**Background**

We are a care service company. Our staff wash hair in nursing homes and hospital wards for people who can't lean forward or stand. One wash ties up a carer and strains the back, so we want an automatic head washing robot: a floor-standing basin that washes, massages, rinses and dries the head of someone lying face up on our reclining chair. We will build and maintain it ourselves, 20 a year.

**Goals**

- Work the scalp with 24 fingers, on heads of 60 to 100 mm radius.
- Massage with up to 15 N per group of fingers, and never press with more than 30 N.
- Carry a head of 5 kg, and bear 150 N if someone leans on the support.
- Apply shampoo and conditioner. Rinse the whole scalp at 38 to 40 °C with at most 18 litres, in three minutes of running water.
- With the power off, one carer can free the head by hand with less than 50 N.

**Constraints**

- It stands in a bay 900 mm wide and 800 mm deep, and is at most 1,150 mm high. It weighs at most 120 kg, for our lift trolley.
- The chair lays the neck 750 to 780 mm above the floor. Its back needs 70 mm of depth under the basin's front edge.
- Supply: 100 V AC, 15 A socket, at most 1,400 W. Hot and cold water on G1/2, waste into a 40 mm pipe. Floors are uneven.
- Everything near the head sees warm water, shampoo and loose hair. The user holds a stop button, and only isolated low voltage may come near them.
- Cost aim: 15,000 dollars for parts and assembly.
- Our workshop turns, mills, saws, welds and assembles. Local suppliers cast, mould, form, print, cut and bend metal and plastics, make rubber parts, paint, and fill circuit boards.

## Design

**What has to go round a head**

The head lies still, so the fingers must come to it, follow its curve and get out of the way again. I take the line through the ears as the natural axis: brow, crown and nape all lie on arcs about it.

My first idea is a helmet with all the fingers, pushed on from behind. For a 100 mm head the fingers and their gears reach about 165 mm from the head's centre, and the helmet must draw back by as much again to clear it. That is 330 mm behind the ears, and the helmet would have to slide in under a head that already rests on something. So I use two arms that swing about the ear line, with eight fingers each, and a station under the back of the head with eight more, which also carries it.

The swing axis is 845 mm above the floor. Each arm goes from 60° above level to 70° below. The drives sit outside the basin in side housings, which makes the width 810 mm over the caps.

**Pressing without a motor in the spray**

Each hand must move toward the scalp and along it. A plain two-joint arm puts its second motor, 22 mm across and 48 long, at the elbow, in the water and beside the temple. A five-bar linkage keeps both motors in a sealed box at the arm's root. Its links are 150, 75, 42 and 145 mm long and 5 mm thick, in aluminium, with one set on each side of the hand.

With the hand beside the scalp, 30 N puts 35 N into the elbow links, about 128 mm from the press shaft: 4.5 N m. The press drive gives 25 mN m × 111 × 0.7 × 2.5 = 4.9, and I rate it at 4.7. At 15 N, with the hand's own 5 N or so hanging on it low in the swing, it works at about two thirds of its rating. At 30 N a press link sees 2,250 N mm / 384 mm³ = 6 MPa at its hexagon.

The 42 mm crank is turned through a worm. A single-start worm would lock, and hold a hand against a head when the power fails. I take three starts on a 12 mm pitch diameter, a lead angle of 14.5°, so that the hand can be drawn back. The press drive has no brake either.

The swing does need one, or the arms would drop. Its friction brake holds 14 mN m × 60 × 3.33 / 0.7 = 4 N m at the arm, about twice the arm's weight. Pushed up on the outer half of a hand that has been drawn back, the arm slips at (4 + 2) / 0.155 m = 39 N; with a brake of 7 N m that would take 58, more than the 50 allowed. The drive gives 115 mN m × 60 × 0.7 × 3.33 × 0.95 = 15 N m. Scrubbing at 30 N with a friction of 0.6 needs about 2, and the arm's weight a little less than that.

The arm hangs from two 6005 bearings with centres 20 mm apart. The hand's 30 N at 200 mm and the arm's weight make about 9 N m, or 450 N on a bearing that stands several kilonewtons. The shaft is hollow, and all the arm's leads pass through its 13 mm bore.

**Eight fingers from one motor**

A motor on each finger pair would add 55 mm to the hand's thickness. I use one 19 mm gearmotor. It turns a 5 mm shaft with two pinions, each pinion pushes a round rack, and each rack turns two finger pairs in opposite senses. The rack's teeth are rings, so its carrier can tilt about it and stay in mesh.

The carriers sit 47 mm either side of the hand's pivot. On a 60 mm head they must lean 30°, on a 100 mm head 20°. They rest at 22° and tilt by 12° each way, which covers both. Each finger pair also rocks by 15°.

The rated 0.9 N m on the drive shaft becomes 0.9 × 18/14 / 4 = 0.29 N m per pair, or 12 N at each fingertip, 12 mm out. At 30 N on the hand, friction asks about 2 N. Silicone fingers push onto barbs, and a clear film over each pair peels off for cleaning. A silicone boot shuts the greased gears off from the hair. Force sensors sit on the hand's pivot pin, where they feel the press itself.

**Carrying the head**

The rear station uses the same kneading unit in a sprung cup. Two springs of 3.3 N/mm, fitted 3.5 mm short, push up with 23 N. A 5 kg head with the cup's own weight sinks it about 5 mm. At 15 mm the springs carry 23 + 6.6 × 15 = 122 N, and any more goes onto four solid stops, past the load cells. Two 8 mm rods in ball bushings guide the cup.

A sealed worm gearmotor of 8 N m rocks the station by 20° each way. With 150 N at full tilt the load asks 150 × 0.13 × sin 20° = 6.7 N m. The motor stands on the basin's floor, so no shaft passes through it.

**Basin, frame and skin at 20 a year**

The cost aim decides the basin. An injection mould for a tub this size can't be recovered on 20 a year, so it is vacuum formed in ABS over one raised tool, then trimmed and drilled. For the same reason hand frames, carriers, covers and the rear cup are sintered in nylon, with only the close-fitting seats reamed. Flat parts are laser-cut, and shafts are turned from stainless bar. Fingers, boots and sleeves are pressed in silicone, since their moulds are simple.

The frame is welded from 30 × 30 × 3 stainless tube between two 6 mm side plates, which also carry the swing drives. Four feet level it. The skin is 2 mm aluminium: on about 1.8 m² steel would add some 19 kg, which takes nearly all of the trolley's margin. The front leans back by 15°, to let the chair in.

**Water, air and power**

At 0.5 bar a 0.8 mm jet passes about 0.21 l/min and a 1.0 mm jet 0.33. Fourteen jets on the arms' pipes and six fixed ones make 5 l/min, 15 litres in three minutes. A thermostatic valve mixes the water, and inlet valves that shut without power reduce it to 1 bar. The floor falls 1.5° to the waste.

The dryer takes 900 W, which leaves 500 W from the socket for all the rest. That runs on 24 V and draws about 13 A with everything on. The dryer's air passes over a gooseneck that spray can't climb, and the blower stands 80 mm above the floor plate under a hood. The stop button and the user's pendant drop a contactor that feeds drives and heater.

Motors, bearings, bushes, pumps, valves, tap, trap and sensors are bought. The hand's leads hang in a loop beside the links and part at a plug on the arm's box.

**Putting it together**

The frame is welded first, then takes the floor equipment, the basin and both swing drives. The rear station and the arms are built on the bench. The station goes in from above; the arms slide onto their shafts' hexagons, with a set screw each. Panels and housings come last. Bottles are changed through a door with thumb screws, and a hatch in front opens the way to the trap and the control box.

**Check against the brief**

- 24 fingers: met. Heads of 60 to 100 mm: met, with carrier tilts of +8° and −2° within ±12°.
- 15 N of massage: met for the two hands, at about two thirds of the press drive's rating; the rear fingers bear the head's own weight, up to 49 N, so they miss both figures. A padded rest beside them must carry the head, and softer springs must press them on it with 15 N at most; the rest's room has to be worked out, and how the scalp that lies on it gets washed and rinsed. For the hands the 30 N limit is missed too. The swing drive could push with 15 / 0.155 = 97 N, and with more nearer its axis, so this limit rests on the sensors and the controller. Each swing shaft needs a torque sensor, since the force sensors don't measure along the pivot pin, and a circuit apart from the controller must stop press, extension and swing below 30 N. Where the sensor fits on the shaft, how its lead gets out and how the circuit is built have to be worked out, and then the limit is to be tested.
- 5 kg head: met by the cup as drawn, which sinks by about 5 of its 15 mm under the head's 49 N and its own weight; the new head rest must be sized for it too. 150 N: to be tested, by proof loading the nylon cup and base, and the new head rest too. The tilt drive has 1.3 N m to spare with the load over the middle of the row; if it lies further out, the worm still holds it, but the drive may stall.
- 18 litres: met by calculation, with 15 now and about 16 with the jets added below; the flow is to be measured, since 0.63 bar at the jets instead of 0.5 would use up all 18. Water temperature: to be tested.
- Whole scalp rinsed: missed. I estimate that 93 % lies within 20 mm of a jet's track; the rest is round the ears, and the hand shower on the deck covers it. Each arm needs one more 0.8 mm jet there, its aim found by test and kept off the ear canal; 2 × 0.21 × 3 = 1.3 litres bring the total to about 16.
- Freeing the head: to be tested. With the hands drawn back, an arm pushed up against its brake and its own weight of nearly 2 N m slips at (4 + 2) / 0.155 = 39 N, which leaves room for the brake's scatter; pushed down, it slips at less. The pull that press and extension need isn't known yet.
- Size: met, 810 × 723 × 1,045 mm of the 900 × 800 × 1,150 allowed, drain pipe and hand shower included. Mass: about 100 kg of 120, met.
- Neck height: met, 766 mm for 750 to 780. Room for the chair: met up to 540 mm above the floor, with 76 mm in front of the hatch's screws; higher up it narrows with the front's slope, to about 30 mm under the neck's edge at 730, a miss. The bowl's front must move back there by about 40 mm; the rear station rocks to about 20 mm from it, so it must make room too.
- 1,400 W: met, with 900 + 24 × 13 / 0.87 = about 1,260 W for a supply of 87 % efficiency.
- Stop button in the user's hand, and only isolated 24 V near the head: met; the mains parts stay in the cabinet. G1/2 inlets, 40 mm waste and feet for an uneven floor: met.
- Shampoo and conditioner: to be tested. The shampoo comes as foam through the arms' jets, the conditioner as mist from a nozzle in the back wall, and how evenly they spread isn't known yet.
- Drying: to be tested. How long the 900 W take to dry wet hair, and how hot the air reaches the scalp, must be measured.
- Warm water and shampoo round the head: to be tested, by running arms, hands and rear station in the spray and then opening them; any seal that let water in must be changed.
- Cost: not costed. Before release, quotes for the parts and the hours of assembly must be added up against the 15,000 dollars. The formed basin, the sintered nylon and the shared kneading unit serve it.

Weak spots that stay open: the ranges of press and extension depend on each other, and low in the swing only the controller keeps a hand off the rear station and the basin. The circuit apart from the controller must stop the drives there too, and how it senses their positions has to be worked out. The cup's guides may take up to about 0.7 N from the load cells' reading, which the rear's force limit must allow for. Long hair between the fingers I don't accept: the knead drives get a current limit at which they turn back, and a test of its own, still to be made, sets its value.

The model that follows lacks the head rest with its softer springs, the torque sensors with their circuit, the two jets at the ears and the chair's room under the neck's edge. I hold its release until they are all in, the tests named above are passed and the quotes meet the cost aim.

design.py (build123d, millimetres) builds the pieces and their assembly, and ends with product, the parts list, where each made piece names the folder of its shop programs. Its other words: bodies: what moves as one, the first standing still; joins: how the copies of a body hold; joints: a tree, each at 0 in the pose drawn; stops: copies that meet at the end of a range; loops: pins that close a linkage; couples: gears, screws, belts and cables; springs: their two ends; cables: drawn only; order: each copy with the way it comes from, and how far; show: about six seconds of the product at work; beside: lies by the product; bends: pressed aside as the other moves; carries: the load of its use; yearly: how many are made in a year; spec: the ratings, loads, sizes and flows of such a product; drives: what moves each axis; tools: tool points with their payload. Part 1 of 5:

FILE: design.py
"""Head washing robot with 24 fingers: basin, two swinging arms with five-bar linkages and kneading hands, and a rear unit."""

import functools
import math

from build123d import *


# ---------------------------------------------------------------- features that many pieces use
X, Y, Z = Vector(1, 0, 0), Vector(0, 1, 0), Vector(0, 0, 1)
CUT, KEEP = Mode.SUBTRACT, Mode.INTERSECT
ON_END = (Align.CENTER, Align.CENTER, Align.MIN)
CLEAR = {2: 2.4, 2.5: 2.9, 3: 3.4, 4: 4.5, 5: 5.5, 6: 6.6, 8: 9}  # clearance holes of metric screws
PITCH = {2: 0.4, 2.5: 0.45, 3: 0.5, 4: 0.7, 5: 0.8, 6: 1, 8: 1.25, 10: 1.5, 12: 1.75}
PILOT = {2.2: 1.7, 2.9: 2.3}  # pilot holes of tapping screws in nylon


def sin(degrees):
    return math.sin(math.radians(degrees))


def cos(degrees):
    return math.cos(math.radians(degrees))


def tan(degrees):
    return math.tan(math.radians(degrees))


def polar(r, degrees, centre=(0, 0)):
    return (centre[0] + r * cos(degrees), centre[1] + r * sin(degrees))


def bearing_to(a, b):
    return math.degrees(math.atan2(b[1] - a[1], b[0] - a[0]))


def facing(at, way, across=None):
    """The place at `at` whose z points along `way`."""
    return Plane(origin=at, x_dir=across, z_dir=way).location


def rod(at, way, d, length, mode=Mode.ADD):
    with Locations(facing(at, way)):
        Cylinder(d / 2, length, align=ON_END, mode=mode)


def bore(at, way, d, depth):
    rod(at, way, d, depth, CUT)


def blind(at, way, d, depth):
    """A blind tapped hole: the thread, then the tap drill's run-out and point."""
    core, more = (d - PITCH[d]) / 2, 3 * PITCH[d]
    with Locations(facing(at, way)):
        add(lathe([(0, 0), (d / 2, 0), (d / 2, depth), (core, depth), (core, depth + more), (0, depth + more + 0.6 * core)]), mode=CUT)


def block(xs, ys, zs, mode=Mode.ADD):
    with Locations((min(xs), min(ys), min(zs))):
        Box(*(max(v) - min(v) for v in (xs, ys, zs)), align=(Align.MIN,) * 3, mode=mode)


def outline(corners):
    """A face through corners (x, y) or (x, y, radius)."""
    edges, count, ends = [], len(corners), []
    for k, corner in enumerate(corners):
        at, radius = Vector(*corner[:2]), corner[2] if len(corner) > 2 else 0
        back, on = ((Vector(*corners[(k + step) % count][:2]) - at).normalized() for step in (-1, 1))
        half = back.get_angle(on) / 2
        leg = radius / tan(half)
        ends.append((at + back * leg, at + (back + on).normalized() * (radius / sin(half) - radius), at + on * leg) if radius else (at, None, at))
    for k, (start, crown, end) in enumerate(ends):
        if crown is not None:
            edges.append(Edge.make_three_point_arc(start, crown, end))
        if (ends[(k + 1) % count][0] - end).length > 1e-6:
            edges.append(Edge.make_line(end, ends[(k + 1) % count][0]))
    face = Face(Wire(edges))
    return face if face.normal_at().Z > 0 else -face


def inset(corners, by):
    """The same outline moved inward by `by` (one figure, or one for each side); its corners run anticlockwise."""
    count, out = len(corners), []
    by = by if isinstance(by, (list, tuple)) else [by] * count
    for k, corner in enumerate(corners):
        at = Vector(*corner[:2])
        a, b = (at - Vector(*corners[k - 1][:2])).normalized(), (Vector(*corners[(k + 1) % count][:2]) - at).normalized()
        turn = a.cross(b).Z
        moved = at + (b * by[k - 1] - a * by[k]) / turn
        out.append((moved.X, moved.Y, corner[2] - math.copysign(1, turn) * min(by[k - 1], by[k], key=abs) if len(corner) > 2 and corner[2] else 0))
    return out


def box_outline(xs, ys, r):
    return [(xs[0], ys[0], r), (xs[1], ys[0], r), (xs[1], ys[1], r), (xs[0], ys[1], r)]


def both_sides(half):
    """An outline from its right half, given from front to back."""
    return [*half, *((-c[0], *c[1:]) for c in reversed(half))]


def slab(corners, plane, start, end, mode=Mode.ADD):
    """An outline on a plane, extruded from `start` to `end` along the plane's normal."""
    extrude(plane.offset(start) * (outline(corners) if isinstance(corners, list) else corners), end - start, dir=plane.z_dir, mode=mode)


def chamfered(profile):
    """The points of a lathe profile (r, z) or (r, z, chamfer), with the chamfers worked out."""
    points = []
    for k, corner in enumerate(profile):
        at = Vector(*corner[:2])
        ways = [(Vector(*profile[(k + step) % len(profile)][:2]) - at).normalized() * corner[2] for step in (-1, 1)] if len(corner) > 2 else [Vector()]
        points += [(round((at + way).X, 4), round((at + way).Y, 4)) for way in ways]
    return points


def lathe(profile):
    """The solid that a profile gives about z."""
    return Solid.revolve(Plane.XZ * outline(chamfered(profile)), 360, Axis.Z)


def only(part):
    return part.part.solid()


def gear_outline(module, teeth, backlash, helix=0):
    """Involute teeth of 20 degrees; one stands on +x."""
    r = module * teeth / 2 / cos(helix)
    pressure = math.atan(tan(20) / cos(helix))
    base, tip, root = r * math.cos(pressure), r + module, r - 1.25 * module
    start = max(base, root)

    def half(radius):
        roll = math.acos(min(base / radius, 1))
        return math.degrees(math.pi / 2 / teeth - backlash / 2 / r + math.tan(pressure) - pressure - math.tan(roll) + roll)

    edges = []
    for k in range(teeth):
        middle = 360 * k / teeth
        rising, falling = ([polar(radius, middle + side * half(radius)) for radius in (start, 0.55 * start + 0.45 * tip, tip)] for side in (-1, 1))
        feet = [polar(root, a) for a in (middle - half(start), middle + half(start), middle + 360 / teeth - half(start))]
        edges += [Edge.make_three_point_arc(*rising), Edge.make_line(rising[-1], falling[-1]), Edge.make_three_point_arc(*falling), Edge.make_line(*feet[1:])]
        if start > root:
            edges += [Edge.make_line(feet[0], rising[0]), Edge.make_line(falling[0], feet[1])]
    return Face(Wire(edges))


def cut_teeth(gear):
    """Hobs the gaps into the blank of the piece that is being built; the teeth stand on z = 0."""
    module, teeth, width, backlash, helix = gear
    face, r = gear_outline(module, teeth, backlash, helix), module * teeth / 2 / cos(helix)
    twist = math.degrees(width * tan(helix) / r)
    wheel = Solid.make_loft([face.outer_wire(), (Pos(0, 0, width) * Rot(0, 0, twist) * face).outer_wire()], ruled=True) if helix else Solid.extrude(face, Z * width)
    add(Solid.make_cylinder(r + 2 * module, width) - wheel, mode=CUT)


def pitch_r(gear):
    return gear[0] * gear[1] / 2 / cos(gear[4])


def tip_r(gear):
    return pitch_r(gear) + gear[0]


def meshed(gear, turned, other, toward):
    """How far `other`, which lies in the direction `toward` from `gear`, is turned when `gear` is turned so far."""
    return toward + 180 + 180 / other[1] - (turned - toward) * gear[1] / other[1]


def nearest(angle, gear, wanted):
    """The same mesh, whole teeth further on, as near to `wanted` as can be."""
    step = 360 / gear[1]
    return angle + round((wanted - angle) / step) * step


def hexagon(across_flats):
    """Flats face +y and -y."""
    return [polar(across_flats / 2 / cos(30), 60 * k) for k in range(6)]


def countersunk(at, way, d, depth):
    """A clearance hole for an ISO 10642 screw."""
    with Locations(facing(at, way)):
        add(lathe([(0, 0), (1.13 * d, 0), (CLEAR[d] / 2, 1.13 * d - CLEAR[d] / 2), (CLEAR[d] / 2, depth), (0, depth)]), mode=CUT)


def make_turned(profile):
    with BuildPart() as piece:
        add(lathe(profile))
    return only(piece)


def ring_profile(inside, outside, length, chamfer=0.3):
    return [(inside / 2, 0, chamfer), (outside / 2, 0, chamfer), (outside / 2, length, chamfer), (inside / 2, length, chamfer)]


def make_ring(inside, outside, length):
    return make_turned([c[:2] for c in ring_profile(inside, outside, length)])


def folded(path, thickness, radius):
    """The section of a sheet whose outside runs through `path` and that lies on its left."""
    ways = [(Vector(*b) - Vector(*a)).normalized() for a, b in zip(path, path[1:])]
    lefts = [a.cross(b).Z > 0 for a, b in zip(ways, ways[1:])]
    normals = [Z.cross(w) for w in ways]
    shifts = [normals[0], *((a + b) / (1 + a.dot(b)) for a, b in zip(normals, normals[1:])), normals[-1]]
    outer = [(*p, r) for p, r in zip(path, [0, *(radius + thickness * left for left in lefts), 0])]
    inner = [(p[0] + s.X * thickness, p[1] + s.Y * thickness, r) for p, s, r in zip(path, shifts, [0, *(radius + thickness * (not left) for left in lefts), 0])]
    return outer + inner[::-1]


# ---------------------------------------------------------------- standard parts
CAP_HEADS = {2: (3.8, 1.5), 3: (5.5, 2.5), 4: (7, 3), 5: (8.5, 4), 6: (10, 5)}  # head, key
BUTTON_HEADS = {3: (5.7, 1.65, 2), 4: (7.6, 2.2, 2.5), 5: (9.5, 2.75, 3)}  # head, height, key
PAN_HEADS = {2.2: (4.2, 1.8), 2.9: (5.5, 2.4)}


def shank(d, length):
    return [(0, -length), (0.39 * d, -length), (d / 2, -length + 0.12 * d), (d / 2, 0)]


def make_cap_screw(d, length):
    head, key = CAP_HEADS[d]
    with BuildPart() as screw:
        add(lathe([*shank(d, length), (head / 2, 0), (head / 2, d, 0.1 * d), (0, d)]))
        slab(hexagon(key), Plane.XY, 0.45 * d, d, CUT)
    return only(screw)


def make_button_screw(d, length):
    head, high, key = BUTTON_HEADS[d]
    with BuildPart() as screw:
        add(lathe([*shank(d, length), (head / 2, 0), (head / 2, 0.15 * high), (0.42 * head, 0.55 * high), (0.22 * head, high), (0, high)]))
        slab(hexagon(key), Plane.XY, 0.35 * high, high, CUT)
    return only(screw)


def make_sunk_screw(d, length):
    with BuildPart() as screw:
        add(lathe([*shank(d, length)[:3], (d / 2, -0.62 * d), (1.12 * d, 0), (0, 0)]))
        slab(hexagon({3: 2, 4: 2.5, 5: 3}[d]), Plane.XY, -0.4 * d, 0, CUT)
    return only(screw)


def make_set_screw(d, length):
    with BuildPart() as screw:
        add(lathe([*shank(d, length), (0, 0)]))
        slab(hexagon(d / 2), Plane.XY, -0.39 * length, 0, CUT)
    return only(screw)


def make_tapping_screw(d, length):
    head, high = PAN_HEADS[d]
    with BuildPart() as screw:
        add(lathe([(0, -length), (0.1 * d, -length), (d / 2, 0.8 * d - length), (d / 2, 0), (head / 2, 0), (head / 2, 0.58 * high), (0.33 * head, high), (0, high)]))
        for across in ((0.25 * head, 0.06 * head), (0.06 * head, 0.25 * head)):
            block(*((-v, v) for v in across), (0.46 * high, high), CUT)
    return only(screw)


def make_dowel(d, length):
    return make_turned([(0, 0), (d / 2, 0, 0.1 * d), (d / 2, length, 0.1 * d), (0, length)])


def make_e_clip():
    """DIN 6799 for a groove of 5; its mouth is on +x."""
    with BuildPart() as clip:
        add(make_ring(5, 11, 0.7))
        slab([(0, -2.05), (3, -2.05), (6, -3.2), (6, 3.2), (3, 2.05), (0, 2.05)], Plane.XY, 0, 0.7, CUT)
    return only(clip)


def make_o_ring(inside, cord):
    with BuildPart() as ring:
        Torus((inside + cord) / 2, cord / 2)
    return only(ring)


def make_nut(d, across_flats, high):
    with BuildPart() as nut:
        slab(hexagon(across_flats), Plane.XY, 0, high)
        bore((0, 0, 0), Z, d, high)
    return only(nut)


clinch_hole = 5.4  # for a self-clinching nut M4


def make_clinch_nut():
    return make_turned([(2, -0.9), (clinch_hole / 2, -0.9), (clinch_hole / 2, 0), (3.95, 0), (3.95, 2), (2, 2)])


def make_bush(inside, outside, flange, length, lip=1):
    """A flanged polymer bush; the flange stands on z = 0."""
    return make_turned([(inside / 2, lip - length), (outside / 2, lip - length, 0.3), (outside / 2, 0), (flange / 2, 0), (flange / 2, lip), (inside / 2, lip, 0.2)])


def make_grommet(hole, inside, wall, lip=1):
    """It sits in a wall from z = -wall to 0."""
    return make_turned([(inside / 2, -wall - 2), (hole / 2 + lip, -wall - 2), (hole / 2 + lip, -wall), (hole / 2, -wall), (hole / 2, 0), (hole / 2 + lip + 1.5, 0), (hole / 2 + lip + 1.5, 2, 0.8), (inside / 2, 2)])


G18, G14, G12 = 9.73, 13.16, 20.96  # major diameters of G1/8, G1/4 and G1/2 (ISO 228)


G18_PITCH, port_core, port_depth = 0.907, 8.8, 8


def drill_hole(at, way, d, depth):
    """It ends in the drill's point."""
    with Locations(facing(at, way)):
        add(lathe([(0, 0), (d / 2, 0), (d / 2, depth), (0, depth + 0.3 * d)]), mode=CUT)


def pipe_port(at, way):
    """A tapped hole G1/8."""
    bore(at, way, G18, port_depth)
    drill_hole(at, way, port_core, port_depth + 2)


def barb_profile(d, start, length):
    """The outside of a hose tail along z."""
    return [(d / 2 - 0.5, start), (d / 2 - 0.5, start + length * 0.45), (d / 2 + 0.3, start + length * 0.45), (d / 2 - 0.6, start + length)]


def make_hose_tail():
    with BuildPart() as tail:
        add(lathe([(2.5, -6), (G18 / 2, -6), (G18 / 2, 0), *barb_profile(8, 0, 20), (2.5, 20)]))
        slab(hexagon(12), Plane.XY, 0, 5)
        bore((0, 0, 0), Z, 5, 5)
    return only(tail)


elbow_out, elbow_up = 9, 22


def make_elbow():
    """A swivel elbow; its tail points along +x."""
    with BuildPart() as elbow:
        add(lathe([(0, -6), (G18 / 2, -6), (G18 / 2, 0), (5.5, 0), (5.5, elbow_out + 5, 1), (0, elbow_out + 5)]))
        slab(hexagon(11), Plane.XY, 0, 3.5)
        with Locations(facing((0, 0, elbow_out), X)):
            add(lathe([(0, 0), *barb_profile(8, 0, elbow_up), (0, elbow_up)]))
        bore((0, 0, -6), Z, 5, 8 + elbow_out)
        bore((0, 0, elbow_out), X, 5, elbow_up)
    return only(elbow)


def make_motor(sizes):
    """A planetary gearmotor with its encoder; the face is z = 0 and the shaft points along +z."""
    d, length, pilot, shaft, _, circle, screw, angles = sizes
    with BuildPart() as case:
        cap = min(d - 2, encoder_d) / 2
        add(lathe([(0, -length), (cap, -length, 0.5), (cap, encoder_length - length), (d / 2, encoder_length - length), (d / 2, -0.5 * length), (d / 2 - 0.4, -0.5 * length), (d / 2 - 0.4, 1 - 0.5 * length), (d / 2, 1 - 0.5 * length),
                   (d / 2, 0, 0.3), (pilot / 2, 0), (pilot / 2, 1), (shaft / 2 + 0.03, 1), (shaft / 2 + 0.03, -8), (0, -8)]))
        for angle in angles:
            bore((*polar(circle / 2, angle), 0), -Z, screw, 2.5 * screw)
    return only(case)


def make_motor_shaft(sizes):
    """The output shaft, with its flat on +x."""
    d, length = sizes[3:5]
    with BuildPart() as shaft:
        add(lathe([(0, -7.9), (d / 2, -7.9), (d / 2, length, 0.3), (0, length)]))
        block((to_flat(d), d), (-d, d), (2, length), CUT)
    return only(shaft)


def motor_threads(sizes):
    circle, screw, angles = sizes[5:]
    return [thread(screw, (*polar(circle / 2, a), 0), (*polar(circle / 2, a), -2.5 * screw)) for a in angles]


def thread(d, start, end, male=False, pitch=None):
    return {"male": male, "d": d, "pitch": pitch or PITCH[d], "from": list(start), "to": list(end)}


def to_flat(d):
    """From the axis of a D shaft to its flat."""
    return d / 2 - (0.5 if d < 8 else 1)


# across, long, pilot, shaft, shaft length, screw circle, screw, screw angles
knead_motor = (19, 55, 8, 4, 15, 15, 2, (0, 180))
# Only flat brushless motors are short enough for the arm's box. Their lengths are those of gearhead, motor and encoder.
encoder_d, encoder_length = 24, 6
worm_motor = (22, 27 + 15 + encoder_length, 10, 4, 15, 17, 2, (0, 180))
press_motor = (32, 40 + 16 + encoder_length, 15, 6, 11, 26, 3, (60, 180, 300))
swing_motor = (42, 42, 25, 12, 25)
# module, teeth, width, backlash, helix
finger_gear, small_gear = (0.8, 18, 4, 0.08, 0), (0.8, 14, 4, 0.08, 0)
press_wheel, press_pinion = (1, 40, 8, 0.08, 0), (1, 16, 8, 0.08, 0)
swing_wheel, swing_pinion = (1.5, 60, 12, 0.08, 0), (1.5, 18, 12, 0.08, 0)
worm_r, worm_starts = 6, 3  # its lead angle of 14.5 degrees doesn't lock itself, so that a carer can pull the hand off the head
worm_wheel = (1, 30, 6, 0.1, math.degrees(math.asin(worm_starts / 2 / worm_r)))


# ---------------------------------------------------------------- basin
half_width, body_depth, front_r, back_r = 265, 640, 35, 190
rim_line = [(-60, 760), (45, 884, 40), (760, 1027)]  # y, z and radius of the rim seen from the side
rim_width, basin_wall, basin_floor, deck_z = 27, 4, 600, 938
front_top, seam_z, front_lean = 830, 540, 15  # the front leans back from the rim to the seam, to let the chair in
front_y = (front_top - seam_z) * tan(front_lean)
neck_half, neck_z, neck_r, neck_flare = 190, 733, 32, 5
bowl_back, bowl_facet_x, bowl_facet, side_draft, back_draft = 505, 100, 28, 2.6, 9
bowl_radii, floor_r, rim_r = (35, 55, 105), 28, 9  # the first three: front corner, side to facet, facet to back
axis_y, axis_z = 210, 845  # the swing axis, through the ears
tap_at, shower_at, deck_hole = (88, 556), (-112, 540), 34
drain_at, drain_hole = (0, 358), 48
sump_r, sump_depth = 63, 6  # the waste and the strainer lie in it, under the floor's level
rear_y, rear_pivot_z = 155, 641  # the rear unit's swing axis
floor_fall = 1.5  # toward the drain
# What stands on the basin's floor or hangs under it is drawn level, and then tilted with it.
FALL = Pos(0, rear_y, rear_pivot_z) * Rot(-floor_fall, 0, 0) * Pos(0, -rear_y, -rear_pivot_z)
hose_ports, nape_ports, port_hole = [(182, 200), (-182, 200)], [(170, 158), (-170, 158)], 13.5
rear_gland_at, rear_gland_d = (-82, 215), 20
grille_z, grille_size, grille_screws, grille_holes = 790, (130, 72), (57, 28), (-26, 26)
cup_hole, wall_grommet_hole = 44, 70


def front_at(z):
    return (front_top - max(z, seam_z)) * tan(front_lean)


def rim_at(y):
    (y0, z0, _), (y1, z1) = rim_line[1:]
    return z0 + (y - y0) * (z1 - z0) / (y1 - y0)


def bowl_plan(z, out=0):
    """The bowl's outline at height z, `out` beyond its wet face."""
    side, back = half_width - rim_width - (deck_z - z) * tan(side_draft), bowl_back - (deck_z - z) * tan(back_draft)
    front = (front_top - z) * tan(front_lean) + rim_width
    facet_x = bowl_facet_x - (deck_z - z) * tan(back_draft) * tan(bowl_facet / 2)
    plan = both_sides([(side, front), (side, back - (side - facet_x) * tan(bowl_facet)), (facet_x, back)])
    leans = (side_draft, back_draft, back_draft, back_draft, side_draft, front_lean)
    return [c[:2] for c in inset(plan, [-out / cos(lean) for lean in leans])]


def on_back_wall(z, x=0):
    """A place on the wet face of the back wall or of a facet; its z points into the bowl."""
    facet_x, back = bowl_plan(z)[2]
    turn = math.copysign(bowl_facet, x) if x else 0
    way = Vector(-sin(turn) * cos(back_draft), -cos(turn) * cos(back_draft), sin(back_draft))
    return facing((x, back - max(abs(x) - facet_x, 0) * tan(bowl_facet), z), way, (cos(turn), -sin(turn), 0))


def on_side_wall(side):
    """Where the swing axis meets the wet face; its z points into the bowl."""
    return facing((side * bowl_plan(axis_z)[0][0], axis_y, axis_z), (-side * cos(side_draft), 0, sin(side_draft)))


cup_places = [on_back_wall(875), on_back_wall(695), on_back_wall(885, 172), on_back_wall(885, -172)]


def above_rim(out=0):
    """All that lies over the rim, or over a surface `out` below it."""
    with BuildPart() as room:
        slab(inset([*rim_line, (760, 1200), (-60, 1200)], -out), Plane.YZ, -400, 400)
    return only(room)


def notch_outline(out=0, top=1100):
    return inset(both_sides([(neck_half, neck_z, neck_r), (neck_half + (top - neck_z) * tan(neck_flare), top)]), -out)


def neck_notch(out=0):
    with BuildPart() as room:
        slab(notch_outline(out), Plane.XZ, -110, 100)
    return only(room)


def creases(solid):
    """Its sharp inside edges."""
    found = []
    for edge in solid.edges():
        a, b = (face.normal_at(edge @ 0.5) for face in solid.faces() if any(edge.is_same(e) for e in face.edges()))
        found += [edge] * (a.dot(b) < 0.9995 and solid.is_inside(edge @ 0.5 + (a - b).normalized() * 0.3))
    return found


@functools.cache
def basin_room(out=0):
    """The room on the basin's wet side, grown by `out`."""
    low, high = basin_floor - out, 1100
    with BuildPart() as bowl:
        slab(box_outline((-300, 300), (-100, body_depth), 0), Plane.XY, low - 30, high)
        split(bisect_by=Plane(FALL * Pos(0, 0, low)))
        lower, upper = ([Vector(*corner, z) for corner in bowl_plan(z, out)] for z in (low, high))
        for k, corner in enumerate(lower):
            split(bisect_by=Plane(corner, z_dir=(upper[k] - corner).cross(corner - lower[k - 1])))
        for k, r in enumerate(bowl_radii):
            middle = (lower[k] + upper[k]) / 2
            fillet([e for e in bowl.edges() if (Vector(abs(e.center().X), e.center().Y, e.center().Z) - middle).length < 8], r + out)
        fillet(bowl.faces().sort_by(Axis.Z)[0].edges(), floor_r + out)
    inner = half_width - rim_width - 1
    deck_plan = both_sides([(inner, 300), (inner, body_depth - rim_width - 10, back_r - rim_width)])
    with BuildPart() as deck:
        loft([Plane.XY.offset(z) * outline(inset(deck_plan, [-out - (z - deck_z) * tan(lean) for lean in (side_draft, back_draft, side_draft, side_draft)])) for z in (deck_z - out, high)], ruled=True)
        fillet([e for e in deck.faces().sort_by(Axis.Z)[0].edges() if e.center().Y > 305], 10 + out)
    with BuildPart() as room:
        add([only(bowl), only(deck), above_rim(out), neck_notch(out)])
        block((-half_width - 15, half_width + 15), (-15, body_depth + 15), (basin_floor - 60, 1040), KEEP)
        fillet(creases(room.part), rim_r - out)
        with Locations(FALL * Pos(*drain_at, low)):
            r = sump_r + out * tan(22.5)
            add(lathe([(0, -sump_depth), (r, -sump_depth), (r + sump_depth, 0), (r + sump_depth, 1), (0, 1)]))
    return only(room)


basin_plan = both_sides([(neck_half - 55, front_at(neck_z) - 4, 20), (neck_half - 22, -3, 15), (half_width + 1, -3, front_r + 1), (half_width + 1, body_depth + 1, back_r + 1)])


def basin_holes():
    """Start, way, diameter and depth of each hole that is drilled after forming."""
    down = [((*drain_at, basin_floor - sump_depth), drain_hole), ((*rear_gland_at, basin_floor), rear_gland_d + 0.5), *(((*at, basin_floor), port_hole) for at in hose_ports + nape_ports),
            *(((*at, basin_floor), foot_sleeve_hole) for at in rear_foot_screws)]
    holes = [((FALL * Pos(*at)).position, -Plane(FALL).z_dir, d, basin_wall) for at, d in down] + [(Vector(*at, deck_z), -Z, deck_hole, basin_wall) for at in (tap_at, shower_at)]
    grille = [(on_back_wall(grille_z) * Pos(*at), d) for at, d in [*(((x, 0), 46) for x in grille_holes), *((at, CLEAR[3]) for at in four(*grille_screws))]]
    for place, d in [*((place, cup_hole) for place in cup_places), *((on_side_wall(side), wall_grommet_hole) for side in (1, -1)), *grille]:
        holes.append((place.position, -Plane(place).z_dir, d, basin_wall))
    return holes


def four(x, y):
    return [(x, y), (-x, y), (-x, -y), (x, -y)]


def make_basin():
    with BuildPart() as basin:
        slab(basin_plan, Plane.XY, basin_floor - 30, 1050)
        add(basin_room(basin_wall), mode=KEEP)
        add(basin_room(), mode=CUT)
        for at, way, d, depth in basin_holes():
            bore(at - way, way, d, depth + 2)
    return only(basin)


# ---------------------------------------------------------------- side housings
housing_face, housing_crease, housing_wall, housing_gap = 358, 291, 3, 2
housing_plan = [(112, 325, 70), (378, 325, 70), (378, 938, 45), (112, 888, 42)]  # y, z and radius at the cabinet
housing_insets = (2, 22)  # at the crease and at the outer face
knob_ats, knob_boss_r = [(143, 460), (347, 420)], 30
housing_screws = [(123, 506), (123, 726), (131, 867.5), (263, 905.2), (367, 726), (367, 506)]
pocket_floor = 298
cap_root = [(160, 824, 10), (336, 850, 14), (332, 899, 14), (178, 869, 16)]
cap_tip = [(184, 827, 6), (330, 860, 8), (324, 885, 8), (208, 854, 10)]
cap_face, cap_screws = 405, [(222, 850), (305, 870)]


def screw_pocket(at, out):
    """A flute in the housing's slope, with a floor for the screw's head."""
    edge = outline(housing_plan).outer_wire().closest_points((*at, 0))[0]
    lay = Pos(*at) * Rot(0, 0, bearing_to(at, (edge.X, edge.Y)))
    rows = ((pocket_floor - out, 7.5 + out), (housing_face, 9 + out))
    with BuildPart() as pocket:
        loft([Plane.YZ.offset(x) * (lay * outline([(25, -r), (25, r), (-r, r, r - 0.2), (-r, -r, r - 0.2)])) for x, r in rows], ruled=True)
        fillet(pocket.faces().sort_by(Axis.X)[0].edges(), 2.5 + out)
    return only(pocket)


@functools.cache
def housing_body(wall=0):
    """The right housing's outside, or with `wall` the room in it."""
    foot = half_width + housing_gap - 2 * wall
    rows = [(foot, wall * 0.87), (housing_crease - wall * 0.2, housing_insets[0] + wall), (housing_face - wall, housing_insets[1] + wall * 0.72)]
    with BuildPart() as body:
        loft([Plane.YZ.offset(x) * outline(inset(housing_plan, by)) for x, by in rows], ruled=True)
        fillet(body.faces().sort_by(Axis.X)[-1].edges(), 6 - wall)
        for at in housing_screws:
            pocket = screw_pocket(at, wall)
            add(pocket, mode=CUT)
            fillet([e for e in body.edges(Select.NEW) if pocket.distance_to(e @ 0.5) < 0.001], 4.5 - wall)
        for at in knob_ats:
            with Locations(facing((foot, *at), X)):
                high = housing_face - wall - foot
                add(Solid.revolve(Plane.XZ * outline([(0, 0), (knob_boss_r - wall, 0), (knob_boss_r - 2.5 - wall, high, 6 - wall), (0, high)]), 360, Axis.Z))
    return only(body)


def housing_holes():
    """Mouth and diameter of each hole; all run along x."""
    return [*(((pocket_floor, *at), CLEAR[4]) for at in housing_screws), *(((housing_face, *at), CLEAR[8]) for at in knob_ats), *(((housing_face, *at), CLEAR[3]) for at in cap_screws)]


@functools.cache
def make_right_housing():
    with BuildPart() as housing:
        add(housing_body())
        add(housing_body(housing_wall), mode=CUT)
        for at, d in housing_holes():
            bore(at, -X, d, housing_wall + 1)
    return only(housing)


def other_side(shape):
    with BuildPart() as piece:
        add(shape)
        mirror(about=Plane.YZ, mode=Mode.REPLACE)
    return only(piece)


def make_left_housing():
    return other_side(make_right_housing())


def make_housing_gasket():
    """Under a housing's rim, squeezed by a third."""
    with BuildPart() as gasket:
        slab(inset(housing_plan, -0.5), Plane.XY, 0, 1.5 * housing_gap)
        slab(inset(housing_plan, 5.5), Plane.XY, 0, 1.5 * housing_gap, CUT)
        block((housing_plan[0][0] + 80, housing_plan[1][0] - 80), (0, housing_plan[0][1] + 10), (0, 5), CUT)
    return only(gasket)


standoff_length = pocket_floor - housing_wall - half_width


def make_standoff(d, across_flats, length, stud, depth):
    """One under each pocket of a housing, where it also holds the side panel, and six under each board.."""
    with BuildPart() as post:
        slab(hexagon(across_flats), Plane.XY, 0, length - 0.5)
        rod((0, 0, 0), Z, across_flats - 0.1, length)
        rod((0, 0, 0), -Z, d, stud)
        bore((0, 0, length), -Z, d, depth)
    return only(post)


@functools.cache
def make_right_cap():
    with BuildPart() as cap:
        loft([Plane.YZ.offset(x) * outline(plan) for x, plan in ((housing_face, cap_root), (cap_face, cap_tip))], ruled=True)
        fillet(cap.faces().sort_by(Axis.X)[-1].edges(), 4)
        loft([Plane.YZ.offset(x) * outline(inset(plan, 3.5)) for x, plan in ((housing_face, cap_root), (cap_face - 3, cap_tip))], ruled=True, mode=CUT)
        for y, z in cap_screws:
            rod((housing_face, y, z), X, 9, cap_face - housing_face - 2)
            bore((housing_face, y, z), X, PILOT[2.9], 12)
    return only(cap)


def make_left_cap():
    return other_side(make_right_cap())


knob_profile = [(0, 20.3), (3.4, 18.3), (3.4, 14), (4, 14), (4, 0), (15, 0, 0.5), (15, 10), (25, 14), (25, 29, 2), (0, 29)]
side_plate_x, side_plate_t = 257, 6
knob_post_length = housing_face - housing_wall - side_plate_x - side_plate_t
knob_post_profile = [(0, 16.5), (2.5, 15), (2.5, 12), (3, 12), (3, 0), (8, 0, 0.5), (8, knob_post_length, 0.5), (3.1, knob_post_length), (3.1, knob_post_length + 2.5), (4, knob_post_length + 2.5), (4, knob_post_length + 15, 0.8), (0, knob_post_length + 15)]
knob_post_bar_hole = (30, 4)  # for a tommy bar


def make_knob():
    return make_turned(knob_profile)


def make_knob_post():
    with BuildPart() as post:
        add(lathe(knob_post_profile))
        bore((-8, 0, knob_post_bar_hole[0]), X, knob_post_bar_hole[1], 16)
    return only(post)


# ---------------------------------------------------------------- body panels
panel_t, panel_bottom, panel_gap, back_seam_y = 2, 50, 1, 420
front_half = half_width - front_r - 0.5
side_screws_y, back_screws_y = back_seam_y - 10, back_seam_y + 10
lower_screw_zs, upper_screw_zs = (90, 500), (580, 900)
front_post_x, front_screw_zs = 213, (90, 260, 400)
# Above its fold the front panel lies on two ribs and a bar, which are welded into the frame
rib_t, rib_top, rib_screw_zs, rib_thread, front_bar, front_bar_wall, front_bar_z = 6, 805, (620, 700, 790), 6, 15, 2, 700
FRONT_OUT = Vector(0, -cos(front_lean), -sin(front_lean))
hatch_xs, hatch_zs, hatch_lap = (-188, 188), (190, 519), 18
hatch_plan = box_outline(hatch_xs, hatch_zs, 6)
hatch_screws = [(x - math.copysign(hatch_lap / 2, x), z) for x in hatch_xs for z in (hatch_zs[0] + 30, hatch_zs[1] - 30)]
drive_window = [(134, 565, 15), (350, 565, 15), (350, 912, 25), (134, 877, 30)]
back_window, window_screws = ((-55, 55), (205, 508)), [(x, z) for x in (-64.5, 64.5) for z in (215, 420, 498)]
wheel_way = 97  # the panel passes over the swing wheel
stop_button_z = 870
# The bottles stand behind a door in the back panel's left corner: angles about that corner's centre, and heights
door_centre, door_way, door_lap = (back_r - half_width, body_depth - back_r), ((101, 163), (108, 350)), (8, 14)
door_screws = [(angle + side * door_lap[0] / 2, sum(door_way[1]) / 2) for angle, side in zip(door_way[0], (-1, 1))]


def cabinet(lean, z0, z1):
    """The outside of the cabinet between two heights; its front leans forward from the seam by `lean`."""
    with BuildPart() as body:
        slab([(front_y - (z - seam_z) * tan(lean), z) for z in (1100, 0)] + [(body_depth, 0), (body_depth, 1100)], Plane.YZ, -half_width, half_width)
        upright = [e for e in body.edges() if e.bounding_box().size.Z > 1000]
        fillet([e for e in upright if e.center().Y < 300], front_r)
        fillet([e for e in body.edges() if e.bounding_box().size.Z > 1000 and e.center().Y > 600], back_r)
        block((-300, 300), (-40, 700), (z0, z1), KEEP)
        add(above_rim(basin_wall + panel_gap), mode=CUT)
    return only(body)


def sheet_of(body, xs, ys):
    """A panel of the upright faces of `body` that lie between these limits."""
    part = body & Solid.make_box(xs[1] - xs[0], ys[1] - ys[0], 1200, Plane((xs[0], ys[0], -50)))
    faces = [f for f in part.faces() if abs(f.normal_at().Z) < 0.3 and body.faces().sort_by_distance(f.position_at(0.5, 0.5))[0].distance_to(f.position_at(0.5, 0.5)) < 0.01]
    return Solid.thicken(Shell(faces), -panel_t)


def side_holes(zs, z0, z1):
    for y, z in [*((side_screws_y, z) for z in zs), *((y, z) for y, z in housing_screws if z0 < z < z1)]:
        bore((half_width, y, z), -X, CLEAR[4], panel_t)


@functools.cache
def make_right_upper_panel():
    skin = sheet_of(cabinet(front_lean, seam_z + 0.8, 1100), (half_width - front_r, 300), (-100, back_seam_y - 0.5))
    with BuildPart() as panel:
        add(skin)
        slab(drive_window, Plane.YZ, half_width - 5, half_width + 5, CUT)
        bore((half_width, axis_y, axis_z), -X, wheel_way, panel_t)
        side_holes(upper_screw_zs, seam_z, 1100)
    return only(panel)


@functools.cache
def make_right_lower_panel():
    skin = sheet_of(cabinet(0, panel_bottom, seam_z), (half_width - front_r, 300), (-100, back_seam_y - 0.5))
    with BuildPart() as panel:
        add(skin)
        side_holes(lower_screw_zs, 0, seam_z)
        bore((half_width, side_plate_ys[0] + 12, lower_screw_zs[0]), -X, CLEAR[4], panel_t)
        for at in knob_ats:
            bore((half_width, *at), -X, 18, panel_t)
    return only(panel)


def make_left_upper_panel():
    return other_side(make_right_upper_panel())


def make_left_lower_panel():
    return other_side(make_right_lower_panel())


def on_corner(angle, z, r=back_r):
    """A place on the back panel's left corner; its z points outward."""
    return facing((*polar(r, angle, door_centre), z), (*polar(1, angle), 0))


def corner_patch(radii, lap=(0, 0), mode=Mode.ADD):
    """The door's opening, or with `lap` the door."""
    (start, end), zs = ([low - more, high + more] for (low, high), more in zip(door_way, lap))
    patch = Solid.revolve(Plane.XZ * outline(box_outline(radii, zs, 0)), end - start, Axis.Z)
    add(Pos(*door_centre) * Rot(0, 0, start) * patch.fillet(10, patch.edges().sort_by(SortBy.LENGTH)[:4]), mode=mode)


def corner_holes(d):
    for at in door_screws:
        place = on_corner(*at, back_r - 5)
        bore(place.position, Plane(place).z_dir, d, 10)


def make_bottle_door():
    with BuildPart() as door:
        corner_patch((back_r, back_r + panel_t), door_lap)
        corner_holes(CLEAR[4])
    return only(door)


def make_thumb_screw():
    """DIN 464, M4 x 8."""
    return make_turned([*shank(4, 8), (4, 0), (4, 6), (8, 6, 0.4), (8, 9.5, 0.4), (0, 9.5)])


def make_back_panel():
    skin = sheet_of(cabinet(0, panel_bottom, 1100), (-300, 300), (back_seam_y + 0.5, 700))
    with BuildPart() as panel:
        add(skin)
        for z in lower_screw_zs + upper_screw_zs:
            bore((-300, back_screws_y, z), X, CLEAR[4], 600)
        slab(box_outline(*back_window, 8), Plane.XZ, -body_depth - 1, 5 - body_depth, CUT)
        bore((0, body_depth, stop_button_z), -Y, 22.3, panel_t)
        for x, z in window_screws:
            bore((x, body_depth, z), -Y, CLEAR[4], panel_t)
        corner_patch((back_r - 5, back_r + 5), mode=CUT)
        corner_holes(clinch_hole)
        for z in range(540, 740, 20):  # the blower's air comes in here
            slab(box_outline((-50, 50), (z, z + 6), 2.9), Plane.XZ, -body_depth - 1, 5 - body_depth, CUT)
    return only(panel)


def rib_screws():
    return [(side * front_post_x, front_at(z), z) for side in (1, -1) for z in rib_screw_zs]


def make_front_panel():
    leaning = Plane((0, front_y, seam_z), x_dir=X, z_dir=FRONT_OUT)
    top, gap = 824, basin_wall + panel_gap + 1
    notch = [(x, (z - seam_z) / cos(front_lean), r) for x, z, r in notch_outline(gap, 900)]
    with BuildPart() as panel:
        slab(folded([(front_at(top), top), (front_y, seam_z), (front_y, panel_bottom)], panel_t, 3), Plane.YZ, -front_half, front_half)
        slab(notch, leaning, -10, 10, CUT)
        slab([(x, z, 6) for x, z, _ in inset(hatch_plan, hatch_lap)], Plane.XZ, -front_y - 5, 1 - front_y, CUT)
        for x, z, d in [*((side * front_post_x, z, CLEAR[3]) for side in (1, -1) for z in front_screw_zs), *((*at, clinch_hole) for at in hatch_screws)]:
            bore((x, front_y, z), Y, d, panel_t)
        for at in rib_screws():
            bore(at, -FRONT_OUT, CLEAR[3], panel_t)
    return only(panel)


def make_hatch():
    """The dark plate over the way to the trap and the control box; its y is the cabinet's z."""
    with BuildPart() as hatch:
        slab(hatch_plan, Plane.XY, 0, panel_t)
        for at in hatch_screws:
            bore((*at, 0), Z, CLEAR[4], panel_t)
    return only(hatch)


rating_plate_at = (212, 478)


def make_rating_plate():
    with BuildPart() as plate:
        slab(box_outline((-11, 11), (-26, 26), 2), Plane.XY, 0, 1)
    return only(plate)


# ---------------------------------------------------------------- fittings of the basin
pad_ys, pad_top, pad_dip, pad_dip_half, pad_dip_r = (20, 54), 796, 42, 75, 80


def make_neck_pad():
    """Its x and y are the cabinet's x and z; it is moulded along z."""
    ends = notch_outline(0, pad_top)
    plan = [ends[0], (*ends[1][:2], 10), (pad_dip_half, pad_top, 40), (0, pad_top - pad_dip, pad_dip_r), (-pad_dip_half, pad_top, 40), (*ends[2][:2], 10), ends[3]]
    with BuildPart() as pad:
        slab(plan, Plane.XY, 0, pad_ys[1] - pad_ys[0])
        fillet([e for face in pad.faces().filter_by(Plane.XY) for e in face.edges()], 6)
    return only(pad)


def make_grille():
    wide, high = grille_size
    with BuildPart() as grille:
        slab(box_outline((-wide / 2, wide / 2), (-high / 2, high / 2), 6), Plane.XY, 0, 4)
        chamfer(grille.faces().sort_by(Axis.Z)[-1].edges(), 1.5)
        for xs in ((-49, -1.5), (1.5, 49)):
            for k in range(5):
                slab(box_outline(xs, (k * 9.5 - 22, k * 9.5 - 16), 1.5), Plane.XY, 0, 4, CUT)
        for at in four(*grille_screws):
            bore((*at, 0), Z, CLEAR[3], 4)
    return only(grille)


duct_d, duct_depth, air_box_slope, air_box_top = 40, 56, 15, 40
goose_at, goose_r, duct_wall = (55, 50, -32), 25, 2.5
duct_at = (goose_at[0] + goose_r, 10, goose_at[2])


def gooseneck(d, start, mode=Mode.ADD):
    """Up from the box at y = `start`, over, and down to the duct."""
    x, y, z = goose_at
    crown = Edge.make_three_point_arc((x - goose_r, y, z), (x, y + goose_r, z), (x + goose_r, y, z))
    line = Wire([Edge.make_line((x - goose_r, start, z), crown @ 0), crown, Edge.make_line(crown @ 1, duct_at)])
    add(Solid.sweep(Face(Wire.make_circle(d / 2, Plane(line @ 0, z_dir=Y))), line), mode=mode)


def make_air_box():
    """Behind the grille. The dryer's air comes in through the roof, over a gooseneck that spray can't climb, and the floor sheds water back into the bowl.."""
    wide, high = grille_size
    room = lambda out: loft([Plane.XY.offset(-z) * outline(box_outline((-50.5 - out, 50.5 + out), (z * tan(air_box_slope) - 24.5 - out, air_box_top - duct_wall + out), 2 + out)) for z in (0, duct_depth - duct_wall + out)],
                            ruled=True, mode=Mode.ADD if out else CUT)
    with BuildPart() as box:
        slab(box_outline((-wide / 2, wide / 2), (-high / 2, air_box_top + 5), 6), Plane.XY, -8, 0)
        room(duct_wall)
        gooseneck(duct_d, air_box_top - 1)
        room(0)
        gooseneck(duct_d - 2 * duct_wall, air_box_top - 5, CUT)
        for at in four(*grille_screws):
            bore((*at, 0), -Z, PILOT[2.9], 8)
    return only(box)


cup_depth, cup_boss, nozzle_seal_depth, nozzle_thread = 16, 22.5, 1.15, 12  # the recess takes an O-ring 12 x 1.5, and the hose tail passes the thread's core
cup_profile = [(nozzle_thread / 2, -cup_depth - cup_boss), (12, -cup_depth - cup_boss, 1), (12, -cup_depth - 4), (cup_hole / 2 - 0.1, -cup_depth - 4, 1), (cup_hole / 2 - 0.1, 0), (25, 0), (25, 1.6, 0.8), (20, 1.6), (16, -cup_depth),
               (7.7, -cup_depth), (7.7, -cup_depth - nozzle_seal_depth), (nozzle_thread / 2, -cup_depth - nozzle_seal_depth)]
# The inlet valves hold the water at 1 bar, of which half is left at the nozzles: the 14 of the pipes pass 3 l/min, the 4 wall jets and 2 nape jets 2.
# With the jets shut, air at 0.6 bar blows the conditioner as mist out of the upper wall nozzle in the middle; the jets' water then flushes it.
jet_d, spray_d, wall_jet_z, wall_nozzle_tail, nozzle_relief = 1, 0.8, 20, cup_boss + 18, 3
nozzle_hex, nozzle_hex_zs, nozzle_flute_d = 19, (4, 18), 2
nozzle_flutes = [polar(5.8, 60 * k) for k in range(6)]
wall_nozzle_profile = [(2.5, -wall_nozzle_tail), *reversed([(r, -z) for r, z in barb_profile(8, cup_boss, 18)]), (nozzle_thread / 2, -cup_boss, 1.1), (nozzle_thread / 2, -nozzle_relief), (4.8, -nozzle_relief), (4.8, 0),
                       (11, 0), (11, 12), (7, 18), (7, 20), (3.5, 32), (jet_d / 2, 32), (jet_d / 2, wall_jet_z + 1.2), (2.5, wall_jet_z)]
mist_tee_length, mist_branch, flush_branch = 44, (26, 22), 28


def make_nozzle_cup():
    return make_turned(cup_profile)


def make_wall_nozzle():
    with BuildPart() as nozzle:
        add(lathe(wall_nozzle_profile))
        mill_hexagon(nozzle_hex, *nozzle_hex_zs)
        for at in nozzle_flutes:
            bore((*at, wall_jet_z + 1), Z, nozzle_flute_d, 12)
    return only(nozzle)


def make_mist_tee():
    """It is clamped on the mist nozzle's tail at z = 0; the air comes in straight, the conditioner from +x and the flushing water from -x."""
    with BuildPart() as tee:
        rod((0, 0, 0), -Z, 13, mist_tee_length)
        rod((0, 0, -mist_branch[0]), X, 8, mist_branch[1])
        rod((0, 0, -mist_branch[0]), -X, 12, flush_branch)
        bore((0, 0, 0), -Z, 6.8, mist_tee_length)
        bore((0, 0, -mist_branch[0]), X, 3, mist_branch[1])
        bore((0, 0, -mist_branch[0]), -X, 6, flush_branch)
    return only(tee)


level_z, level_x, level_size = 640, 55, (30, 12)  # it shuts the inlet valves 55 below the lowest jet


def make_level_sensor():
    """It feels the water through the basin's wall."""
    return make_turned([(0, 0), (level_size[0] / 2, 0), (level_size[0] / 2, level_size[1], 2), (0, level_size[1])])


strainer_d = 124


def make_strainer():
    with BuildPart() as strainer:
        rod((0, 0, 0), Z, strainer_d, 1.5)
        for r, count in ((0, 1), (8, 6), (16, 12)):
            for k in range(count):
                bore((*polar(r, 360 * k / count), 0), Z, 6, 1.5)
    return only(strainer)


def make_waste():
    """A basin waste for a pipe of 40 (G1 1/2)."""
    return make_turned([(19, -50), (23.9, -50), (23.9, 0), (42, 0), (42, 1), (36, 2), (19, 2)])


waste_z, strap_t = basin_floor - sump_depth, 3
trap_z, trap_outlet, trap_socket, drain_pipe_d = waste_z - 34, (75, 210), 32, 40


def make_waste_strap():
    """The waste's nut draws it against the sump and the plate round it, and so holds the basin down.."""
    with BuildPart() as strap:
        slab(box_outline((-92, 92), (-36, 36), 10), Plane.XY, 0, strap_t)
        bore((0, 0, 0), Z, drain_hole + 1, strap_t)
    return only(strap)


def make_trap():
    """A bottle trap with 50 of water seal; the inlet is at z = 0, and the socket for a pipe of 40 (EN 1451) points along +y. Its dip tube and lip seal are left undrawn"""
    with BuildPart() as trap:
        out, down = trap_outlet
        add(lathe([(0, -down - 70), (36, -down - 70, 8), (36, 28 - down, 6), (21, 28 - down), (21, -22), (31, -22), (31, 0), (0, 0)]))
        rod((0, 0, -down), Y, drain_pipe_d + 4, out)
        rod((0, out, -down), -Y, drain_pipe_d + 12, 12)
        add(lathe([(0, -down - 67), (33, -down - 67, 7), (33, 22 - down), (19, 24 - down), (19, -16), (23.9, -16), (23.9, 0), (0, 0)]), mode=CUT)
        bore((0, 0, -down), Y, drain_pipe_d - 3.6, out)
        bore((0, out, -down), -Y, drain_pipe_d - 0.06, trap_socket)
    return only(trap)


deck_tail = (33, 35)  # G1 tails of tap and shower


def make_tap():
    with BuildPart() as tap:
        add(lathe([(0, -deck_tail[1]), (deck_tail[0] / 2, -deck_tail[1]), (deck_tail[0] / 2, 0), (31, 0), (31, 5, 2), (28, 5), (28, 36), (27, 36), (27, 38), (29, 38), (29, 62, 5), (0, 64)]))
        with Locations(Rot(0, 0, 165)):
            add(Solid.make_loft([(Plane.YZ.offset(x) * outline(box_outline((-w, w), (z, z + t), 1.5))).outer_wire() for x, w, z, t in ((22, 9, 8, 12), (48, 7, 16, 7), (76, 6, 22, 5))]))
    return only(tap)


def make_shower_holder():
    return make_turned([(9, -deck_tail[1]), (deck_tail[0] / 2, -deck_tail[1]), (deck_tail[0] / 2, 0), (30, 0), (30, 5, 2), (26, 8), (24, 40, 3), (13, 40), (13, 10), (9, 10)])

def make_hand_shower():
    """It stands in its holder; the rose looks into the bowl."""
    with BuildPart() as shower:
        add(lathe([(0, 10), (12.8, 10), (12.8, 42), (14, 44), (14, 88, 5), (0, 88)]))
        with Locations(facing((0, 12, 94), (0, -cos(25), -sin(25)))):
            add(lathe([(0, -4), (13, -4, 4), (15, 20), (17, 24), (17, 44, 3), (0, 44)]))
        rod((0, 4, 86), Z, 16, 17)
    return only(shower)


def make_bulkhead():
    """A G1/4 bulkhead with a hose tail at each end; its shoulder is z = 0."""
    with BuildPart() as fitting:
        add(lathe([(2.5, -36), *reversed([(r, -z) for r, z in barb_profile(8, 16, 20)]), (G14 / 2, -16), (G14 / 2, 0), *barb_profile(8, 0, 24), (2.5, 24)]))
        slab(hexagon(19), Plane.XY, 0, 5)
        bore((0, 0, 0), Z, 5, 5)
    return only(fitting)


def make_nape_spout():
    """A ball-jointed hose with a jet for long hair; the jet looks along -x."""
    with BuildPart() as spout:
        beads = [p for k in range(7) for p in ((5.5, 6 + 14 * k), (8.5, 14 + 14 * k), (8.5, 17 + 14 * k))]
        add(lathe([(0, -34), (3.7, -34), (3.7, -16), (G14 / 2, -16), (G14 / 2, 0), (10, 0), (10, 6), *beads, (5.5, 104), (0, 104)]))
        block((-9, 9), (-9, 9), (104, 122))
        with Locations(facing((-9, 0, 113), -X)):
            add(lathe([(0, 0), (6, 0), (6, 5), (4, 6), (4, 11), (0, 11)]))
        bore((0, 0, -34), Z, 4, 149)
        bore((0, 0, 113), -X, jet_d, 20)
    return only(spout)


# The rear unit's four leads: diameter, and place in the gland's insert.
gland_leads, gland_high = {"press": (3.5, (2.8, 2.8)), "knead": (3.5, (-2.8, -2.8)), "force 1": (2, (-2.8, 2.8)), "force 2": (2, (2.8, -2.8))}, 26


def make_gland():
    """M20 with a long thread; a flat seal lies under its flange, and its insert has a hole for each lead."""
    with BuildPart() as gland:
        add(lathe([(6.5, -14), (rear_gland_d / 2, -14), (rear_gland_d / 2, 0), (14, 0), (14, 2), (10, 2), (10, 10), (12, 10), (12, 21), (9, gland_high), (0, gland_high), (0, 14), (6.5, 14)]))
        slab(hexagon(24), Plane.XY, 2, 7)
        bore((0, 0, 0), Z, 13, 8)
        for d, at in gland_leads.values():
            bore((*at, 0), Z, d, gland_high)
    return only(gland)


# ---------------------------------------------------------------- the kneading unit of both hands and of the rear
# x runs along the row of fingers, y away from the scalp, z along the racks; the origin is on the P1 axis.
# Heads of radius 56 to 110 tilt the carriers from -10 to 4 degrees. At any tilt and stroke the fingers stay 3.5 apart or more, so that they grip no hair.
carrier_x, carrier_lean, carrier_tilt, rocker_tilt, hand_tilt = 47, 22, 12, 15, 20
rack_r, rack_half, rack_teeth_z = 3.3, 32.5, (-26, 20)  # at its stop a rack ends 1.2 short of the cover
finger_x, knead_turn = 18, 30
idler_x = rack_r + pitch_r(small_gear)
idler_z = math.sqrt((pitch_r(finger_gear) + pitch_r(small_gear)) ** 2 - (finger_x - idler_x) ** 2)
drive_y, drive_z = idler_x, -18.5
knead_motor_y = drive_y + pitch_r(finger_gear) + pitch_r(small_gear)
wall_in, wall_out, ear_in, rack_bush_seat = 29, 35, 25.5, 9.97
carrier_floor, carrier_top, lid_t, lid_screws = -12, 4.3, 2.7, [(7.3, -6), (-7.3, -6)]
rocker_y, finger_half, finger_r, finger_seat, finger_length = -20, 12, 8, -4, 12.5
motor_rib_x, tail_rib_x, end_rib_x, drive_gear_x = (24, 28), (-38.9, -33.9), (55.5, 60.5), 30.5  # each rib has a bush for the drive shaft
drive_bush, end_bush, bush_grip = (5, 7, 11, 6), (4, 5.5, 9.5, 5, 0.75), 0.03  # bore, outside, flange and length; their seats are reamed that much under size
frame_top, frame_screws = 14, [(-18, 32.5), (-18, -32.5), (25, 32.5)]
hand_stop_r, hand_stop_d, hand_stop_depth = 17, 4, 4.5
wing_y, stud_r = -4, 2
# A pin in the carrier stands in the rack's neck. It stops the fingers one degree past their stroke, and the drive finds its zero there
rack_neck, rack_neck_r, rack_pin_d = (-10.5, -0.2), 1.9, 2.5
rack_pin_z, rack_stroke = sum(rack_neck) / 2, (rack_neck[1] - rack_neck[0] - rack_pin_d) / 2
rack_pin_seat, ear_bore, carrier_shim_t, carrier_float = rack_pin_d - 0.02, 10.1, 0.5, 0.05
# The gears stand on a carrier with their z along its y, so that their y is its -z.
idler_turn = meshed(finger_gear, 0, small_gear, bearing_to((finger_x, 0), (idler_x, -idler_z)))
rack_pitch = math.pi * small_gear[0]
rack_groove_z = idler_z + math.radians(nearest(idler_turn, small_gear, 180) - 180) * pitch_r(small_gear)
rack_grooves = [z for k in range(-20, 10) if rack_teeth_z[0] < (z := rack_groove_z + k * rack_pitch) < rack_teeth_z[1] and not rack_neck[0] - 1 < z < rack_neck[1] + 1]
rack_d, rack_root_r = 7.94, rack_r - 1.25 * small_gear[0]


def rack_gap(r):
    """Half the width of a rack's groove at radius r."""
    return rack_pitch / 4 + 0.04 + (r - rack_r) * tan(20)


rack_blank = [(0, -rack_half), (rack_d / 2, -rack_half, 0.5), (rack_d / 2, rack_neck[0]), (rack_neck_r, rack_neck[0]), (rack_neck_r, rack_neck[1]), (rack_d / 2, rack_neck[1]), (rack_d / 2, rack_half, 0.5), (0, rack_half)]
finger_bore, idler_bore, rocker_pin_z = 5, 3, rocker_y + 2
finger_shaft_d, idler_pin_d = finger_bore - 0.04, idler_bore - 0.04
gear_top = [(3, 4), (3, 6.1), (1.5, 6.1), (1.5, 8.5, 0.3), (0, 8.5)]
finger_gear_profile = [(0, rocker_pin_z - 3), (finger_shaft_d / 2, rocker_pin_z - 3, 0.5), (finger_shaft_d / 2, 0), (tip_r(finger_gear), 0), (tip_r(finger_gear), 4), *gear_top]
idler_profile = [(0, -8), (idler_pin_d / 2, -8, 0.3), (idler_pin_d / 2, 0), (tip_r(small_gear), 0), (tip_r(small_gear), 4), *gear_top]
small_hub_r, small_hub_length, small_hub_screw_z = 4.5, 9, 6.5
# With the motor's whole peak torque on one rack the drive shaft sees 190 MPa, and 70 at its rated load.
drive_shaft_d, drive_shaft_xs = drive_bush[0], (-carrier_x - 2, end_rib_x[1])
drive_shaft_length, drive_shaft_neck = drive_shaft_xs[1] - drive_shaft_xs[0], end_rib_x[0] - 0.5 - drive_shaft_xs[0]
drive_shaft_r, drive_journal_r = drive_shaft_d / 2 - 0.02, end_bush[0] / 2 - 0.02
drive_shaft_profile = [(0, 0), (drive_shaft_r, 0, 0.4), (drive_shaft_r, drive_shaft_neck - 0.5), (drive_journal_r, drive_shaft_neck), (drive_journal_r, drive_shaft_length, 0.4), (0, drive_shaft_length)]
drive_shaft_flats = [(0, small_hub_length + 0.1), (drive_shaft_length, drive_gear_x - 0.1 - drive_shaft_xs[0])]


def hub_gear_profile(gear, inside, hub_r, length):
    return [(inside / 2, 0, 0.3), (tip_r(gear), 0), (tip_r(gear), gear[2]), (hub_r, gear[2]), (hub_r, length, 0.3), (inside / 2, length, 0.3)]


def make_hub_gear(gear, profile, shaft_d, screw=None, screw_z=None):
    """Its bore has the shaft's flat, which carries the torque; a set screw holds it along the shaft."""
    r = shaft_d / 2 + 0.02
    with BuildSketch() as hole:
        Circle(r)
        add(outline(box_outline((to_flat(shaft_d) + 0.02, r), (-r, r), 0)), mode=CUT)
    with BuildPart() as wheel:
        add(lathe(profile))
        cut_teeth(gear)
        slab(hole.sketch, Plane.XY, 0, profile[-1][1], CUT)
        if screw:
            bore((0, 0, screw_z), X, screw, 20)
    return only(wheel)


hand_pinion_profile, drive_gear_profile = (hub_gear_profile(gear, 2 * to_flat(drive_shaft_d), small_hub_r, small_hub_length) for gear in (small_gear, finger_gear))
knead_pinion_profile = hub_gear_profile(small_gear, 2 * to_flat(knead_motor[3]), small_hub_r, small_hub_length)


def make_hand_pinion():
    return make_hub_gear(small_gear, hand_pinion_profile, drive_shaft_d, 3, small_hub_screw_z)


def make_knead_pinion():
    return make_hub_gear(small_gear, knead_pinion_profile, knead_motor[3], 3, small_hub_screw_z)


def make_drive_gear():
    return make_hub_gear(finger_gear, drive_gear_profile, drive_shaft_d, 3, small_hub_screw_z)


def make_drive_shaft():
    """The flats drive its three gears, and the thin end passes their D bores."""
    with BuildPart() as shaft:
        add(lathe(drive_shaft_profile))
        for span in drive_shaft_flats:
            block((to_flat(drive_shaft_d), 3), (-3, 3), span, CUT)
    return only(shaft)


def make_rack():
    """Its teeth are rings, so that they stay in mesh as the carrier tilts about it."""
    rings = [(r, z + side * rack_gap(r)) for z in rack_grooves for r, side in ((rack_d / 2, -1), (rack_root_r, -1), (rack_root_r, 1), (rack_d / 2, 1))]
    below, above = [p for p in rings if p[1] < rack_pin_z], [p for p in rings if p[1] > rack_pin_z]
    return make_turned([*rack_blank[:2], *below, *rack_blank[2:6], *above, *rack_blank[6:]])


def make_idler():
    with BuildPart() as idler:
        add(lathe(idler_profile))
        cut_teeth(small_gear)
    return only(idler)


def make_finger_gear():
    with BuildPart() as gear:
        add(lathe(finger_gear_profile))
        cut_teeth(finger_gear)
        bore((-4, 0, rocker_pin_z), X, 1.98, 8)
    return only(gear)


ACROSS = Plane((0, 0, 0), x_dir=X, z_dir=Y)  # its y is -z
carrier_plan = both_sides([(finger_x + 10, -idler_z - 8.5, 13), (finger_x + 10, 10, 10)])
carrier_ear, gear_floor = wall_in - carrier_shim_t - carrier_float, -2.2
collar_d, collar_high, collar_barb = 12, 1.8, 0.3  # round each finger shaft; the boot is stretched over it by 7%
finger_seal = (finger_bore, 9, 2)  # a lip seal in each collar


def gear_seats():
    return [(side * x, z, gear) for side in (1, -1) for x, z, gear in ((finger_x, 0, finger_gear), (idler_x, idler_z, small_gear))]
